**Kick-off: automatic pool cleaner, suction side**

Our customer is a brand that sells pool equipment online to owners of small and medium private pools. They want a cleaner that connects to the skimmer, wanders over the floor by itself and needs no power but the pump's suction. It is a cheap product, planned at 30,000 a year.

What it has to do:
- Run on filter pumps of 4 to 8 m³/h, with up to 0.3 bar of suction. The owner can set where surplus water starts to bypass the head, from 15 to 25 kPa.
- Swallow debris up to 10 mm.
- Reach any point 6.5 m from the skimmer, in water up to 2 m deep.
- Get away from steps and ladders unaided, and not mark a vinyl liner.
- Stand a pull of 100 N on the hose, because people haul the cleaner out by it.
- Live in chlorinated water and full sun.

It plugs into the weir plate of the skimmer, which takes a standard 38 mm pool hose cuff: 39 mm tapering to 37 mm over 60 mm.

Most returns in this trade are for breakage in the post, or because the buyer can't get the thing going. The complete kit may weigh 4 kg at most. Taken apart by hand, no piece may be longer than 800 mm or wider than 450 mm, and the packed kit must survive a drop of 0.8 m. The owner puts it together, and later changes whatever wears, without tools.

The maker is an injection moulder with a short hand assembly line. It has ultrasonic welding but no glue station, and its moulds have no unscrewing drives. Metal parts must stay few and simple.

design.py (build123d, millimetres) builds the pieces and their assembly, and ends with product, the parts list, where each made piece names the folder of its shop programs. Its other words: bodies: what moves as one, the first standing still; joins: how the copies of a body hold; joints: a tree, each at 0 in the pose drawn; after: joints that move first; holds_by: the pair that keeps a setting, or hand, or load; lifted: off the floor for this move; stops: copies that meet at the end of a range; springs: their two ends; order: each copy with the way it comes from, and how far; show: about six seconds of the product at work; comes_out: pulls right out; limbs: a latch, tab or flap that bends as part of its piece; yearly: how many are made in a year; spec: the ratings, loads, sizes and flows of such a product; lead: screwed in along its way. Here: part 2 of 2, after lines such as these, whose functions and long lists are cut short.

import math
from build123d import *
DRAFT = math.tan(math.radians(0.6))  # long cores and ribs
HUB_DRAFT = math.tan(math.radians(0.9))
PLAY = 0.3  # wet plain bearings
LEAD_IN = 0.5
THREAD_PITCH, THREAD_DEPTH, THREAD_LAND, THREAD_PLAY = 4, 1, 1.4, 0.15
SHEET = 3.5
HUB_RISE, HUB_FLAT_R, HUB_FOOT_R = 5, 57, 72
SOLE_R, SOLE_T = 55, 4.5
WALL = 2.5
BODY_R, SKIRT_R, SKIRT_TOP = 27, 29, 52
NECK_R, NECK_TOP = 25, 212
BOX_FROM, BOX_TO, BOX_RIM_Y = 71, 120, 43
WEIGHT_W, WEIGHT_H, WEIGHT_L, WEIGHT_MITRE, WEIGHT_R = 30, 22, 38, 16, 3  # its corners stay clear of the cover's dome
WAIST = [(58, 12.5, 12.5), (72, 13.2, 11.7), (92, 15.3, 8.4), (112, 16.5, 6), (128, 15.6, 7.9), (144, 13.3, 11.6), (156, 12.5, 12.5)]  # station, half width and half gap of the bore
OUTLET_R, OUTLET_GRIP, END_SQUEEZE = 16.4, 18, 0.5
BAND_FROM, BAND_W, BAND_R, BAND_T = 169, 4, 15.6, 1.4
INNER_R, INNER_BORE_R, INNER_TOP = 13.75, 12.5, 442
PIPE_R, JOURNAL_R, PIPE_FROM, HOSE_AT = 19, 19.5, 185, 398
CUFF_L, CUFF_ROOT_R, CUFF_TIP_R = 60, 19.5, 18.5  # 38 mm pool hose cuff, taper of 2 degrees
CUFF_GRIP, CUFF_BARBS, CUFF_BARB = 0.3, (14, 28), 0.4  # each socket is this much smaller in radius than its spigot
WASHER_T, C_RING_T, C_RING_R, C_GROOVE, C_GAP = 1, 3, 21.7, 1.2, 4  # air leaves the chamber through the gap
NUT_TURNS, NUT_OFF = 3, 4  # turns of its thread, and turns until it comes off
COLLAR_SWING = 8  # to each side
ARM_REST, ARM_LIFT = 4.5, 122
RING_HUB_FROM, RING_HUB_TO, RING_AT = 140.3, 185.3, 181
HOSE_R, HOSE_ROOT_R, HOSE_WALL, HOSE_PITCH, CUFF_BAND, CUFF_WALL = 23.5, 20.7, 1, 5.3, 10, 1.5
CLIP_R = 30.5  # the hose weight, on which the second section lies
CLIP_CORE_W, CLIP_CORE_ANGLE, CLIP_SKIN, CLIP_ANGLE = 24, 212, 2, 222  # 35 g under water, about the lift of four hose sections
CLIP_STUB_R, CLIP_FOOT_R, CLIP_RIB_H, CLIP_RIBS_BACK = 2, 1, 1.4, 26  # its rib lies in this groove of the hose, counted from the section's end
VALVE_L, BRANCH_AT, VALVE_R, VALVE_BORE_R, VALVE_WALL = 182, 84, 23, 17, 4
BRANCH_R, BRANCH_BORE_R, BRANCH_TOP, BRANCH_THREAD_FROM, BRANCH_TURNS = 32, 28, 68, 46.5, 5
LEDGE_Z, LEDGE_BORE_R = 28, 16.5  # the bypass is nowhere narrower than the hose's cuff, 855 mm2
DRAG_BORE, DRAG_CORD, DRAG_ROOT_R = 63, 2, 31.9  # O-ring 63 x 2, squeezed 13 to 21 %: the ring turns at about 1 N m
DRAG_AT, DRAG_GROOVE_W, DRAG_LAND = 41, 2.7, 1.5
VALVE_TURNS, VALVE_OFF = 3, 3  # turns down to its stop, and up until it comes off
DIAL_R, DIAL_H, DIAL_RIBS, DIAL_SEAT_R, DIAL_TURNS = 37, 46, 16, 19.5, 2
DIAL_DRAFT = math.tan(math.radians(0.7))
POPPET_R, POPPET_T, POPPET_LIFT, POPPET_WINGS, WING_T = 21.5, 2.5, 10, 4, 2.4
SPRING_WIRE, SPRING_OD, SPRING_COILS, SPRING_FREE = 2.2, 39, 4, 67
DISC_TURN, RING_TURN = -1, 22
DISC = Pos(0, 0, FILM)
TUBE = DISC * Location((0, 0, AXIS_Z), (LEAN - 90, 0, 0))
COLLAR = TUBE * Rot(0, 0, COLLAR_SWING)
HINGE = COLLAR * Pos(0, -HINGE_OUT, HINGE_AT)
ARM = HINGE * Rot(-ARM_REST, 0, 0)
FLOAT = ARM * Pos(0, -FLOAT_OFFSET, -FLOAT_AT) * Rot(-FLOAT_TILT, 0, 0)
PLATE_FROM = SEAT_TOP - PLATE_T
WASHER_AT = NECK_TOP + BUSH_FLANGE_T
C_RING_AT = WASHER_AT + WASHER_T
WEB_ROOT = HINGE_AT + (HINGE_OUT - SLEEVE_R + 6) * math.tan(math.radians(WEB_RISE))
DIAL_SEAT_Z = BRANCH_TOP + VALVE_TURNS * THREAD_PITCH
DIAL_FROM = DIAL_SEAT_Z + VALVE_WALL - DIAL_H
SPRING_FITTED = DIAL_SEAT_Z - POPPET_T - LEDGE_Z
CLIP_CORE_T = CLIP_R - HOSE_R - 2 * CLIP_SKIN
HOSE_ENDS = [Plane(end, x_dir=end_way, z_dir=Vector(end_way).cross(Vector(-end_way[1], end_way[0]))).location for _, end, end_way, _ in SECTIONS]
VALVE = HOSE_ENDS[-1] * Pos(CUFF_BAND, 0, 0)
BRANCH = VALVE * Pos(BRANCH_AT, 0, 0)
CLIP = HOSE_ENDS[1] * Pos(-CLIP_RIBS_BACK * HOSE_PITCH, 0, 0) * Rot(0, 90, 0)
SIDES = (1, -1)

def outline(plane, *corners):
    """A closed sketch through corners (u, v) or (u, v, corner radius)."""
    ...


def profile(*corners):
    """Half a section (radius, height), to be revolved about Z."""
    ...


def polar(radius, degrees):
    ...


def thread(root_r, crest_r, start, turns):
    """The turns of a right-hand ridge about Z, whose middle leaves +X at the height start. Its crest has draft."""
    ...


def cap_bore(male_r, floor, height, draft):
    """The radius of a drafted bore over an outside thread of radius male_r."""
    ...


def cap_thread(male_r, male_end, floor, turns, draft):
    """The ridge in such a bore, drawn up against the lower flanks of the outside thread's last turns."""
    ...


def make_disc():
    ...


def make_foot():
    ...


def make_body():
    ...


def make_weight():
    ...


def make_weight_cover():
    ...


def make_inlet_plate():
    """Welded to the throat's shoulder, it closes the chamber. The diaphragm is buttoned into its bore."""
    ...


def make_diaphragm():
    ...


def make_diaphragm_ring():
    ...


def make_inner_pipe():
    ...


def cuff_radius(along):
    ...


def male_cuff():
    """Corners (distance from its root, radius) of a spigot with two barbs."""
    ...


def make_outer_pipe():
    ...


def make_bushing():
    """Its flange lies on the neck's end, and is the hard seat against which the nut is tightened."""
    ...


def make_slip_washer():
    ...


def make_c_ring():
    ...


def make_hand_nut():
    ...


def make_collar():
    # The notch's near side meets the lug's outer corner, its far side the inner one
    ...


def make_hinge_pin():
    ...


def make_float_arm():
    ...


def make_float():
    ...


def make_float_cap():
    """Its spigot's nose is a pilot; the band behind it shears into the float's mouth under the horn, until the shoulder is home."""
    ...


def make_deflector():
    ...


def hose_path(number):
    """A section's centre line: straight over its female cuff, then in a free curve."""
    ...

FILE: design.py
def make_hose(number):
    """Corrugated from the mouth of its female cuff to its male cuff."""
    path = hose_path(number)
    length = path.length
    root = length + CUFF_BAND
    grooves = [length - k * HOSE_PITCH for k in range(int((length - 1) / HOSE_PITCH), 0, -1)]
    ribs = [(s + part * HOSE_PITCH, r) for s in grooves for part, r in ((0, HOSE_ROOT_R), (0.28, HOSE_R), (0.72, HOSE_R))]
    outside = [(0, HOSE_R - 1), *ribs, (length, HOSE_ROOT_R), (length + 1, CUFF_ROOT_R), *[(root + s, r) for s, r in male_cuff()]]
    hollows = [(s + part * HOSE_PITCH, r - HOSE_WALL) for s in grooves if s > CUFF_L + 1 for part, r in ((0, HOSE_ROOT_R), (0.5, HOSE_R))]
    inside = [*[(s, cuff_radius(s) - CUFF_GRIP) for s in (0, CUFF_L)], *hollows, (length, CUFF_ROOT_R - CUFF_WALL), (root + CUFF_L, CUFF_TIP_R - CUFF_WALL)]
    across, planes = Vector(0, 0, 1), {}
    for along in sorted({along for along, _ in outside + inside}):
        at = min(along / length, 1)
        way = path % at
        across = (across - way * across.dot(way)).normalized()
        planes[along] = Plane(path @ at + way * max(along - length, 0), x_dir=across, z_dir=way)
    circles = [Wire.make_circle(r, planes[along]) for along, r in outside + inside[::-1] + outside[:1]]
    with BuildPart() as hose:
        add(Solid(Shell([Face.make_surface_from_curves(a.edge(), b.edge()) for a, b in zip(circles, circles[1:])])).fix(), clean=False)
    return hose.part


def c_section(angle, inner_r, outer_r, width, draft, radius):
    """The section of a C that is parted across its middle, at the C's first end."""
    half, thin = width / 2, width / 2 * draft
    return outline(Plane.XZ.rotated((0, 0, -angle / 2)), (inner_r, 0), (inner_r + thin, -half, radius), (outer_r - thin, -half, radius), (outer_r, 0),
                   (outer_r - thin, half, radius), (inner_r + thin, half, radius))


def c_ends(angle, width, draft):
    """A sector whose end faces lean both ways from the parting."""
    reach, lean = 2 * HOSE_R, math.degrees(width / 2 * draft / HOSE_R)
    sector = lambda z, half: outline(Plane.XY.offset(z), (0, 0), *[polar(reach, half * k / 2) for k in range(-2, 3)])
    return [sector(-width / 2, angle / 2 - lean), sector(0, angle / 2), sector(width / 2, angle / 2 - lean)]


def make_hose_weight_core():
    inner = HOSE_R + CLIP_SKIN
    with BuildPart() as core:
        revolve(c_section(360, inner, inner + CLIP_CORE_T, CLIP_CORE_W, 1.5 * HUB_DRAFT, 1), Axis.Z)
        loft(c_ends(CLIP_CORE_ANGLE, CLIP_CORE_W + 1, 2 * HUB_DRAFT), ruled=True, mode=Mode.INTERSECT)
        # Three feet on each edge and a stub on its back hold it in the mould
        with BuildSketch(Plane.YZ.offset(inner + CLIP_CORE_T - 1)):
            Circle(CLIP_STUB_R)
        extrude(amount=CLIP_SKIN + 1, taper=3)
        for side in SIDES:
            with BuildSketch(Plane.XY.offset(side * (CLIP_CORE_W / 2 - 1))):
                with PolarLocations(inner + CLIP_CORE_T / 2, 3, -90, 270):
                    Circle(CLIP_FOOT_R)
            extrude(amount=side * (CLIP_SKIN + 1), taper=3)
    return core.part


def make_hose_weight():
    width = CLIP_CORE_W + 2 * CLIP_SKIN
    with BuildPart() as clip:
        revolve(c_section(360, HOSE_R, CLIP_R, width, HUB_DRAFT, 2), Axis.Z)
        # A rib lies in a groove of the hose, so that the weight stays where it is put
        revolve(profile((HOSE_R + 0.5, -1.3), (HOSE_R + 0.5, 1.3), (HOSE_R - CLIP_RIB_H, 0.4), (HOSE_R - CLIP_RIB_H, -0.4)), Axis.Z)
        loft(c_ends(CLIP_ANGLE, width + 1, HUB_DRAFT), ruled=True, mode=Mode.INTERSECT)
        add(make_hose_weight_core(), mode=Mode.SUBTRACT)
    return clip.part


def valve_bore():
    """The run: a socket for the hose's male cuff, then the way to the weir."""
    weir, outlet_r = VALVE_L - CUFF_L, CUFF_TIP_R - 2
    return outline(Plane.XY, (0, 0), (0, CUFF_ROOT_R + LEAD_IN), (1, CUFF_ROOT_R - CUFF_GRIP), (CUFF_L, CUFF_TIP_R - CUFF_GRIP), (CUFF_L, VALVE_BORE_R + 0.3),
                   (weir - 3, VALVE_BORE_R - 0.35), (weir, outlet_r - CUFF_L * DRAFT), (VALVE_L, outlet_r), (VALVE_L, 0))


def make_valve_body():
    weir, run_r, floor = VALVE_L - CUFF_L, VALVE_BORE_R + VALVE_WALL, LEDGE_Z - VALVE_WALL
    crest_r, cup_r = BRANCH_R + THREAD_DEPTH, SPRING_OD / 2 + PLAY
    low, high = DRAG_AT - DRAG_GROOVE_W / 2, DRAG_AT + DRAG_GROOVE_W / 2
    land_r = crest_r + PLAY
    branch, on_branch = Axis((BRANCH_AT, 0, 0), (0, 0, 1)), Plane.XZ.shift_origin((BRANCH_AT, 0, 0))
    with BuildPart() as tee:
        # Its spigot has the taper of a 38 mm pool hose cuff, whose place it takes in the weir plate
        revolve(outline(Plane.XY, (0, 0), (0.1, VALVE_R, 0.8), (CUFF_L, VALVE_R - 1), (CUFF_L + 4, run_r), (weir - 2, run_r), (weir, CUFF_ROOT_R), (VALVE_L, CUFF_TIP_R, 0.8), (VALVE_L, 0)), Axis.X)
        # The bowl, with two lands for the O-ring
        revolve(outline(on_branch, (0, 0), (run_r - 0.5, 0), (run_r - 0.5, floor - 0.3), (BRANCH_R, floor + 0.3, 2), (BRANCH_R, low - DRAG_LAND - 1), (land_r, low - DRAG_LAND), (land_r, low - 0.1),
                        (DRAG_ROOT_R, low), (DRAG_ROOT_R, high), (land_r, high + 0.1), (land_r, high + DRAG_LAND - 0.5), (BRANCH_R, high + DRAG_LAND),
                        (BRANCH_R, BRANCH_TOP - 0.2), (BRANCH_R - 0.2, BRANCH_TOP), (0, BRANCH_TOP)), branch)
        revolve(valve_bore(), Axis.X, mode=Mode.SUBTRACT)
        # Throat, the spring's seat with a rim that centres it, and the poppet's guide
        revolve(outline(on_branch, (0, 0), (LEDGE_BORE_R, 0), (LEDGE_BORE_R + 0.3, LEDGE_Z), (cup_r, LEDGE_Z), (cup_r + 0.3, LEDGE_Z + 2), (cup_r + 1.4, LEDGE_Z + 2), (cup_r + 1.6, LEDGE_Z),
                        (BRANCH_BORE_R, LEDGE_Z), (BRANCH_BORE_R + (BRANCH_TOP - LEDGE_Z) * DRAFT, BRANCH_TOP - LEAD_IN), (BRANCH_BORE_R + 0.9, BRANCH_TOP), (0, BRANCH_TOP)), branch, mode=Mode.SUBTRACT)
        with Locations((BRANCH_AT, 0, 0)):
            add(thread(BRANCH_R, crest_r, BRANCH_THREAD_FROM, BRANCH_TURNS))
    return tee.part


def make_valve_drag_ring():
    """As it lies in its groove, stretched by 1 %."""
    with BuildPart() as ring:
        Torus(DRAG_ROOT_R + DRAG_CORD / 2, DRAG_CORD / 2)
    return ring.part


def make_valve_ring():
    """Its roof is the poppet's seat: screwed down, it loads the spring, and less water bypasses the head. Its skirt drags on the O-ring, which keeps the setting."""
    top, male_r = DIAL_FROM + DIAL_H, BRANCH_R + THREAD_DEPTH
    mouth_r = cap_bore(male_r, DIAL_SEAT_Z, DIAL_FROM, DIAL_DRAFT)
    with BuildPart() as dial:
        revolve(profile((0, DIAL_FROM), (DIAL_R + 0.2, DIAL_FROM), (DIAL_R - 0.5, top, 2), (0, top)), Axis.Z)
        with PolarLocations(DIAL_R - 0.4, DIAL_RIBS):
            with Locations((0, 0, DIAL_FROM)):
                Cone(1.7, 1, DIAL_H - 3, align=(Align.CENTER, Align.CENTER, Align.MIN))
        revolve(profile((0, DIAL_FROM), (mouth_r + LEAD_IN, DIAL_FROM), (mouth_r, DIAL_FROM + 1.2), (male_r + THREAD_PLAY, DIAL_SEAT_Z), (DIAL_SEAT_R, DIAL_SEAT_Z),
                        (DIAL_SEAT_R + 0.1, top - 1.5), (DIAL_SEAT_R + 1.5, top), (0, top)), Axis.Z, mode=Mode.SUBTRACT)
        add(cap_thread(male_r, BRANCH_THREAD_FROM + BRANCH_TURNS * THREAD_PITCH, DIAL_SEAT_Z, DIAL_TURNS, DIAL_DRAFT))
    return dial.part


def make_poppet():
    spigot_r, wing_r = SPRING_OD / 2 - SPRING_WIRE - 0.3, BRANCH_BORE_R - 0.2
    wing_end = VALVE_TURNS * THREAD_PITCH + POPPET_LIFT - SPRING_FITTED
    with BuildPart() as wing:
        extrude(profile((SPRING_OD / 2 + 0.5, 2), (SPRING_OD / 2 + 2.6, wing_end), (wing_r - 0.8, wing_end), (wing_r - 0.2, wing_end + 1), (wing_r + 0.1, 0), (POPPET_R, 2)), amount=2, both=True)
        thin = WING_T / 2 + wing_end * HUB_DRAFT
        extrude(outline(Plane.YZ, (-WING_T / 2, 2), (-thin, wing_end), (thin, wing_end), (WING_T / 2, 2)), amount=BRANCH_R, both=True, mode=Mode.INTERSECT)
    with BuildPart() as poppet:
        revolve(profile((0, POPPET_T), (POPPET_R, POPPET_T, 0.4), (POPPET_R, 0), (spigot_r, 0), (spigot_r - 0.3, -4), (spigot_r - 1.6, -4), (spigot_r - 1.8, 0), (0, 0)), Axis.Z)
        with PolarLocations(0, POPPET_WINGS):
            add(wing.part)
    return poppet.part


def make_valve_spring():
    """Opens the poppet at 15 kPa as drawn and 25 screwed down; a bypass of 100 litres a minute adds 7."""
    with BuildPart() as spring:
        with BuildSketch():
            Circle(SPRING_OD / 2)
            Circle(SPRING_OD / 2 - SPRING_WIRE, mode=Mode.SUBTRACT)
        extrude(amount=SPRING_FITTED)
    return spring.part


if __name__ == "__main__":
    assembly = Compound(children=[
        DISC * Rot(0, 0, DISC_TURN) * make_disc(),  # Finned disc-1
        DISC * make_foot(),  # Foot pad-1
        TUBE * make_body(),  # Body-1
        TUBE * Pos(0, BODY_R + 0.1 + WEIGHT_H / 2, BOX_FROM + WALL + 1) * make_weight(),  # Weight-1
        TUBE * make_weight_cover(),  # Weight cover-1
        TUBE * Pos(0, 0, PLATE_FROM) * make_inlet_plate(),  # Inlet plate-1
        TUBE * make_diaphragm(),  # Diaphragm-1
        TUBE * Pos(0, 0, BAND_FROM) * make_diaphragm_ring(),  # Diaphragm ring-1
        TUBE * make_inner_pipe(),  # Inner pipe-1
        TUBE * Pos(0, 0, NECK_TOP) * make_bushing(),  # Bushing-1
        *[TUBE * Pos(0, 0, station) * make_slip_washer() for station in (WASHER_AT, C_RING_AT + C_RING_T)],  # Slip washer
        TUBE * Pos(0, 0, C_RING_AT) * make_c_ring(),  # C-ring-1
        TUBE * make_hand_nut(),  # Hand nut-1
        TUBE * make_outer_pipe(),  # Outer pipe-1
        COLLAR * make_collar(),  # Float collar-1
        HINGE * make_hinge_pin(),  # Hinge pin-1
        ARM * make_float_arm(),  # Float arm-1
        FLOAT * make_float(),  # Float-1
        FLOAT * make_float_cap(),  # Float cap-1
        TUBE * Rot(0, 0, RING_TURN) * make_deflector(),  # Deflector ring-1
        Location() * make_hose(0),  # First hose-1
        Location() * make_hose(1),  # Second hose-1
        Location() * make_hose(2),  # Third hose-1
        Location() * make_hose(3),  # Fourth hose-1
        CLIP * make_hose_weight_core(),  # Hose weight core-1
        CLIP * make_hose_weight(),  # Hose weight-1
        VALVE * make_valve_body(),  # Valve body-1
        BRANCH * Pos(0, 0, DRAG_AT) * make_valve_drag_ring(),  # Valve EPDM O-ring-1
        BRANCH * make_valve_ring(),  # Valve ring-1
        BRANCH * Pos(0, 0, DIAL_SEAT_Z - POPPET_T) * make_poppet(),  # Poppet-1
        BRANCH * Pos(0, 0, LEDGE_Z) * make_valve_spring(),  # Valve spring-1
    ])


def made(folder, material, finish, **more):
    return {"folder": folder, "material": material, "finish": finish, **more}


def point(place, x=0, y=0, z=0):
    return list((place * Pos(x, y, z)).position)


def way(place, x=0, y=0, z=0):
    return list((place * Pos(x, y, z)).position - place.position)


WHITE, BLUE, MID_BLUE, DARK_BLUE, NAVY = "#f2f2f0 plastic", "#1260d0 plastic", "#1450c0 plastic", "#1840b0 plastic", "#1a2890 plastic"
HOSE = {"bought": "pool cleaner hose section 38 x 700, EVA", "material": "TPE", "finish": "#1c5cf0 plastic", "grams": 150}
UP, DOWN = way(TUBE, z=1), way(TUBE, z=-1)
LIP_ROOT, LIP_END, LIP_SWING = WAIST[1][0], WAIST[4][0], 7
PULSE = [{"move": {"upper lip": LIP_SWING, "lower lip": LIP_SWING}, "seconds": 0.1}, {"move": {"upper lip": 0, "lower lip": 0}, "seconds": 0.1}]


def lip(name, side):
    """One flat wall of the diaphragm's waist, which the flow draws in."""
    y = sorted((side * 4, side * OUTLET_R))
    return {"name": name, "of": "Diaphragm-1", "box": [[-9, y[0], LIP_ROOT], [9, y[1], LIP_END - 10]], "at": point(TUBE, 0, side * WAIST[1][2], LIP_ROOT),
            "axis": way(TUBE, x=side), "range": [0, LIP_SWING]}


product = {
    "name": "Suction-side automatic pool cleaner",
    "yearly": 30000,
    "pieces": {  # all plastics in UV-stabilised grades for chlorinated water
        "Finned disc": made("finned_disc", "TPU", "#1a3cbc plastic"),
        "Foot pad": made("foot_pad", "TPU", NAVY),
        "Body": made("body", "ASA", WHITE),
        "Weight": made("weight", "mild steel S235", "zinc steel"),
        "Weight cover": made("weight_cover", "ASA", WHITE),
        "Inlet plate": made("inlet_plate", "ASA", DARK_BLUE),
        "Diaphragm": made("diaphragm", "silicone", "#e6e4d2 rubber"),
        "Diaphragm ring": made("diaphragm_ring", "acetal (POM)", WHITE),
        "Inner pipe": made("inner_pipe", "PP", "#d4d4d0 plastic"),
        "Bushing": made("bushing", "acetal (POM)", "grey plastic"),
        "Slip washer": made("slip_washer", "HDPE", WHITE),
        "C-ring": made("c_ring", "acetal (POM)", "grey plastic"),
        "Hand nut": made("hand_nut", "acetal (POM)", WHITE),
        "Outer pipe": made("outer_pipe", "ASA", WHITE),
        "Float collar": made("float_collar", "PP", BLUE),
        "Hinge pin": made("hinge_pin", "acetal (POM)", DARK_BLUE),
        "Float arm": made("float_arm", "PP", DARK_BLUE),
        "Float": made("float", "PP", MID_BLUE),
        "Float cap": made("float_cap", "PP", MID_BLUE),
        "Deflector ring": made("deflector_ring", "HDPE", BLUE),
        "First hose": HOSE,
        "Second hose": HOSE,
        "Third hose": HOSE,
        "Fourth hose": HOSE,
        "Hose weight core": made("hose_weight_core", "zinc", "#1840b0 paint"),
        "Hose weight": made("hose_weight", "LDPE", DARK_BLUE),
        "Valve body": made("valve_body", "ASA", WHITE),
        "Valve EPDM O-ring": {"bought": f"ORING {DRAG_BORE}x{DRAG_CORD}"},
        "Valve ring": made("valve_ring", "PP", BLUE),
        "Poppet": made("poppet", "acetal (POM)", WHITE),
        "Valve spring": made("valve_spring", "stainless steel 316", "stainless steel"),
    },
    "bodies": {
        "disc": ["Finned disc-1"],
        "head": ["Foot pad-1", "Body-1", "Weight-1", "Weight cover-1", "Inlet plate-1", "Diaphragm-1", "Diaphragm ring-1", "Inner pipe-1", "Bushing-1", "Slip washer-1"],
        "hand nut": ["Hand nut-1"],
        "collar": ["Float collar-1"],
        "float arm": ["Float arm-1", "Hinge pin-1", "Float-1", "Float cap-1"],
        "deflector": ["Deflector ring-1"],
        "hose": ["Outer pipe-1", "C-ring-1", "Slip washer-2", "First hose-1", "Second hose-1", "Third hose-1", "Fourth hose-1", "Hose weight core-1", "Hose weight-1",
                 "Valve body-1", "Valve EPDM O-ring-1", "Valve spring-1"],
        "valve ring": ["Valve ring-1"],
        "poppet": ["Poppet-1"],
    },
    "joins": [
        ["Foot pad-1", "Body-1", "snap"], ["Weight cover-1", "Body-1", "weld"], ["Inlet plate-1", "Body-1", "weld"], ["Valve EPDM O-ring-1", "Valve body-1", "snap"],
        ["Diaphragm-1", "Inlet plate-1", "snap"], ["Diaphragm ring-1", "Diaphragm-1", "snap"], ["Inner pipe-1", "Diaphragm-1", "press"], ["C-ring-1", "Outer pipe-1", "snap"],
        ["Float cap-1", "Float-1", "weld"], ["Float-1", "Float arm-1", "snap"], ["Hinge pin-1", "Float arm-1", "snap"],
        ["First hose-1", "Outer pipe-1", "press"], ["Second hose-1", "First hose-1", "press"], ["Third hose-1", "Second hose-1", "press"], ["Fourth hose-1", "Third hose-1", "press"],
        ["Valve body-1", "Fourth hose-1", "press"], ["Hose weight-1", "Hose weight core-1", "overmould"], ["Hose weight-1", "Second hose-1", "snap"],
    ],
    "joints": [
        {"name": "foot", "type": "hinge", "on": "disc", "moves": "head", "at": point(DISC, z=HUB_RISE + SHEET / 2), "axis": [0, 0, 1]},
        {"name": "collar", "type": "hinge", "on": "head", "moves": "collar", "at": point(TUBE, z=WEB_ROOT), "axis": DOWN, "range": [0, 2 * COLLAR_SWING], "holds_by": "load"},
        {"name": "float", "type": "hinge", "on": "collar", "moves": "float arm", "at": point(HINGE), "axis": way(HINGE, x=-1), "range": [0, ARM_LIFT], "holds_by": "load"},
        {"name": "deflector", "type": "hinge", "on": "head", "moves": "deflector", "at": point(TUBE, z=RING_AT), "axis": UP},
        {"name": "hand nut", "type": "screw", "on": "head", "moves": "hand nut", "at": point(TUBE, z=NECK_TOP), "axis": UP, "pitch": THREAD_PITCH,
         "range": [0, 360 * NUT_OFF], "comes_out": True, "holds_by": ["Hand nut-1", "Bushing-1"]},
        {"name": "swivel", "type": "hinge", "on": "head", "moves": "hose", "at": point(TUBE, z=NECK_TOP), "axis": UP, "holds_by": "load", "lifted": True},
        {"name": "valve", "type": "screw", "on": "hose", "moves": "valve ring", "at": point(BRANCH, z=BRANCH_TOP), "axis": [0, 0, -1], "pitch": THREAD_PITCH,
         "range": [-360 * VALVE_OFF, 360 * VALVE_TURNS], "comes_out": True, "holds_by": ["Valve EPDM O-ring-1", "Valve ring-1"]},
        # This is the lift with the ring screwed right down; it grows by one pitch for each turn up
        {"name": "poppet", "type": "slide", "on": "valve ring", "moves": "poppet", "at": point(BRANCH, z=DIAL_SEAT_Z), "axis": [0, 0, -1], "range": [0, POPPET_LIFT],
         "after": {"valve": 360 * VALVE_TURNS}},
    ],
    "stops": [
        {"joint": "collar", "at": 0, "between": ["Float collar-1", "Body-1"]},
        {"joint": "collar", "at": 2 * COLLAR_SWING, "between": ["Float collar-1", "Body-1"]},
        {"joint": "float", "at": 0, "between": ["Float arm-1", "Float collar-1"]},
        {"joint": "float", "at": ARM_LIFT, "between": ["Float arm-1", "Float collar-1"]},
        {"joint": "hand nut", "at": 0, "between": ["Hand nut-1", "Bushing-1"]},
        {"joint": "valve", "at": 360 * VALVE_TURNS, "between": ["Valve ring-1", "Valve body-1"]},
        {"joint": "poppet", "at": 0, "between": ["Poppet-1", "Valve ring-1"]},
        {"joint": "poppet", "at": POPPET_LIFT, "between": ["Poppet-1", "Valve body-1"]},
    ],
    "limbs": [lip("upper lip", -1), lip("lower lip", 1)],
    "springs": [{"copy": "Valve spring-1", "from": ["hose", point(BRANCH, z=LEDGE_Z)], "to": ["poppet", point(BRANCH, z=LEDGE_Z + SPRING_FITTED)]}],

    "order": [
        {"put": ["Body-1"]},
        {"put": ["Weight-1"], "from": way(TUBE, y=1), "travel": 25},
        {"put": ["Weight cover-1"], "from": way(TUBE, y=1), "travel": 15},
        {"put": ["Inlet plate-1"], "from": DOWN, "travel": 80},
        {"put": ["Foot pad-1"], "from": [0, 0, -1], "travel": 15},
        {"group": "drive", "steps": [
            {"put": ["Diaphragm-1"]},
            {"put": ["Diaphragm ring-1"], "from": UP, "travel": 15},
            {"put": ["Inner pipe-1"], "from": UP, "travel": 25}]},
        # It goes in through the foot, as at each change of the diaphragm, and is drawn home by the pipe's top
        {"put": ["@drive"], "from": DOWN, "travel": INNER_TOP + 60},
        {"put": ["Float collar-1"], "from": UP, "travel": 345},
        {"put": ["Deflector ring-1"], "from": UP, "travel": 310},
        {"put": ["Bushing-1"], "from": UP, "travel": 265},
        {"group": "swivel", "steps": [
            {"put": ["Outer pipe-1"]},
            {"put": ["Hand nut-1"], "from": DOWN, "travel": 50},
            {"put": ["Slip washer-2"], "from": DOWN, "travel": 45},
            {"put": ["C-ring-1"], "from": DOWN, "travel": 45},
            {"put": ["Slip washer-1"], "from": DOWN, "travel": 45}]},
        {"put": ["@swivel"], "path": [way(TUBE, z=NUT_OFF * THREAD_PITCH), way(TUBE, z=250)], "lead": THREAD_PITCH, "at": point(TUBE, z=NECK_TOP)},
        {"group": "float", "steps": [
            {"put": ["Float-1"]},
            {"put": ["Float cap-1"], "from": way(FLOAT, x=-1), "travel": 10},
            {"put": ["Float arm-1"], "from": way(ARM, z=1), "travel": 40}]},
        {"put": ["@float"], "from": way(ARM, y=-1), "travel": 40},
        {"put": ["Hinge pin-1"], "from": way(HINGE, x=1), "travel": 70},
        {"put": ["Finned disc-1"], "from": [0, 0, -1], "travel": 30},
        {"put": ["First hose-1"], "from": UP, "travel": CUFF_L + 5},
        *[{"put": [f"{name} hose-1"], "from": way(end, x=1), "travel": CUFF_L + 5} for name, end in zip(("Second", "Third", "Fourth"), HOSE_ENDS)],
        {"group": "hose weight", "steps": [{"put": ["Hose weight core-1"]}, {"put": ["Hose weight-1"], "from": way(CLIP, x=1), "travel": 50}]},
        {"put": ["@hose weight"], "from": way(CLIP, x=1), "travel": 50},
        {"group": "valve", "steps": [
            {"put": ["Valve body-1"]},
            {"put": ["Valve EPDM O-ring-1"], "from": [0, 0, 1], "travel": 35},
            {"put": ["Valve spring-1"], "from": [0, 0, 1], "travel": 45},
            {"put": ["Poppet-1"], "from": [0, 0, 1], "travel": 35},
            {"put": ["Valve ring-1"], "path": [[0, 0, VALVE_OFF * THREAD_PITCH], [0, 0, 35]], "lead": THREAD_PITCH, "at": point(BRANCH)}]},
        {"put": ["@valve"], "from": way(VALVE, x=1), "travel": CUFF_L + 5},
    ],
    "show": [
        {"move": {"valve": 360}, "seconds": 0.6},
        {"move": {"float": ARM_LIFT, "collar": COLLAR_SWING, "deflector": 90}, "seconds": 1.2},
        *PULSE, *PULSE,
        {"move": {"foot": 40, "deflector": 270, "collar": 2 * COLLAR_SWING, "swivel": -20, "poppet": 3}, "seconds": 1.4},
        *PULSE, *PULSE,
        {"move": {"foot": -25, "deflector": 90, "collar": 0, "float": 60, "swivel": -8, "poppet": 0}, "seconds": 1.4},
        *PULSE,
        {"move": {"foot": 0, "deflector": 0, "float": 0, "swivel": 0, "valve": 0}, "seconds": 1},
    ],
    "spec": {
        "grams": 2400,
        "loads": [{"on": "Outer pipe-1", "newtons": 100, "way": UP, "at": point(TUBE, z=HOSE_AT)}],  # pulled off the floor by its hose
        # The bore holds from the foot on. Ahead of it the soft disc has to ride over what is thicker than the film under it
        "flows": [{"of": "water", "bar": 0.3, "in": point(DISC, z=SOLE_T), "out": point(VALVE, VALVE_L - 3), "bore": 10}],
    },
}
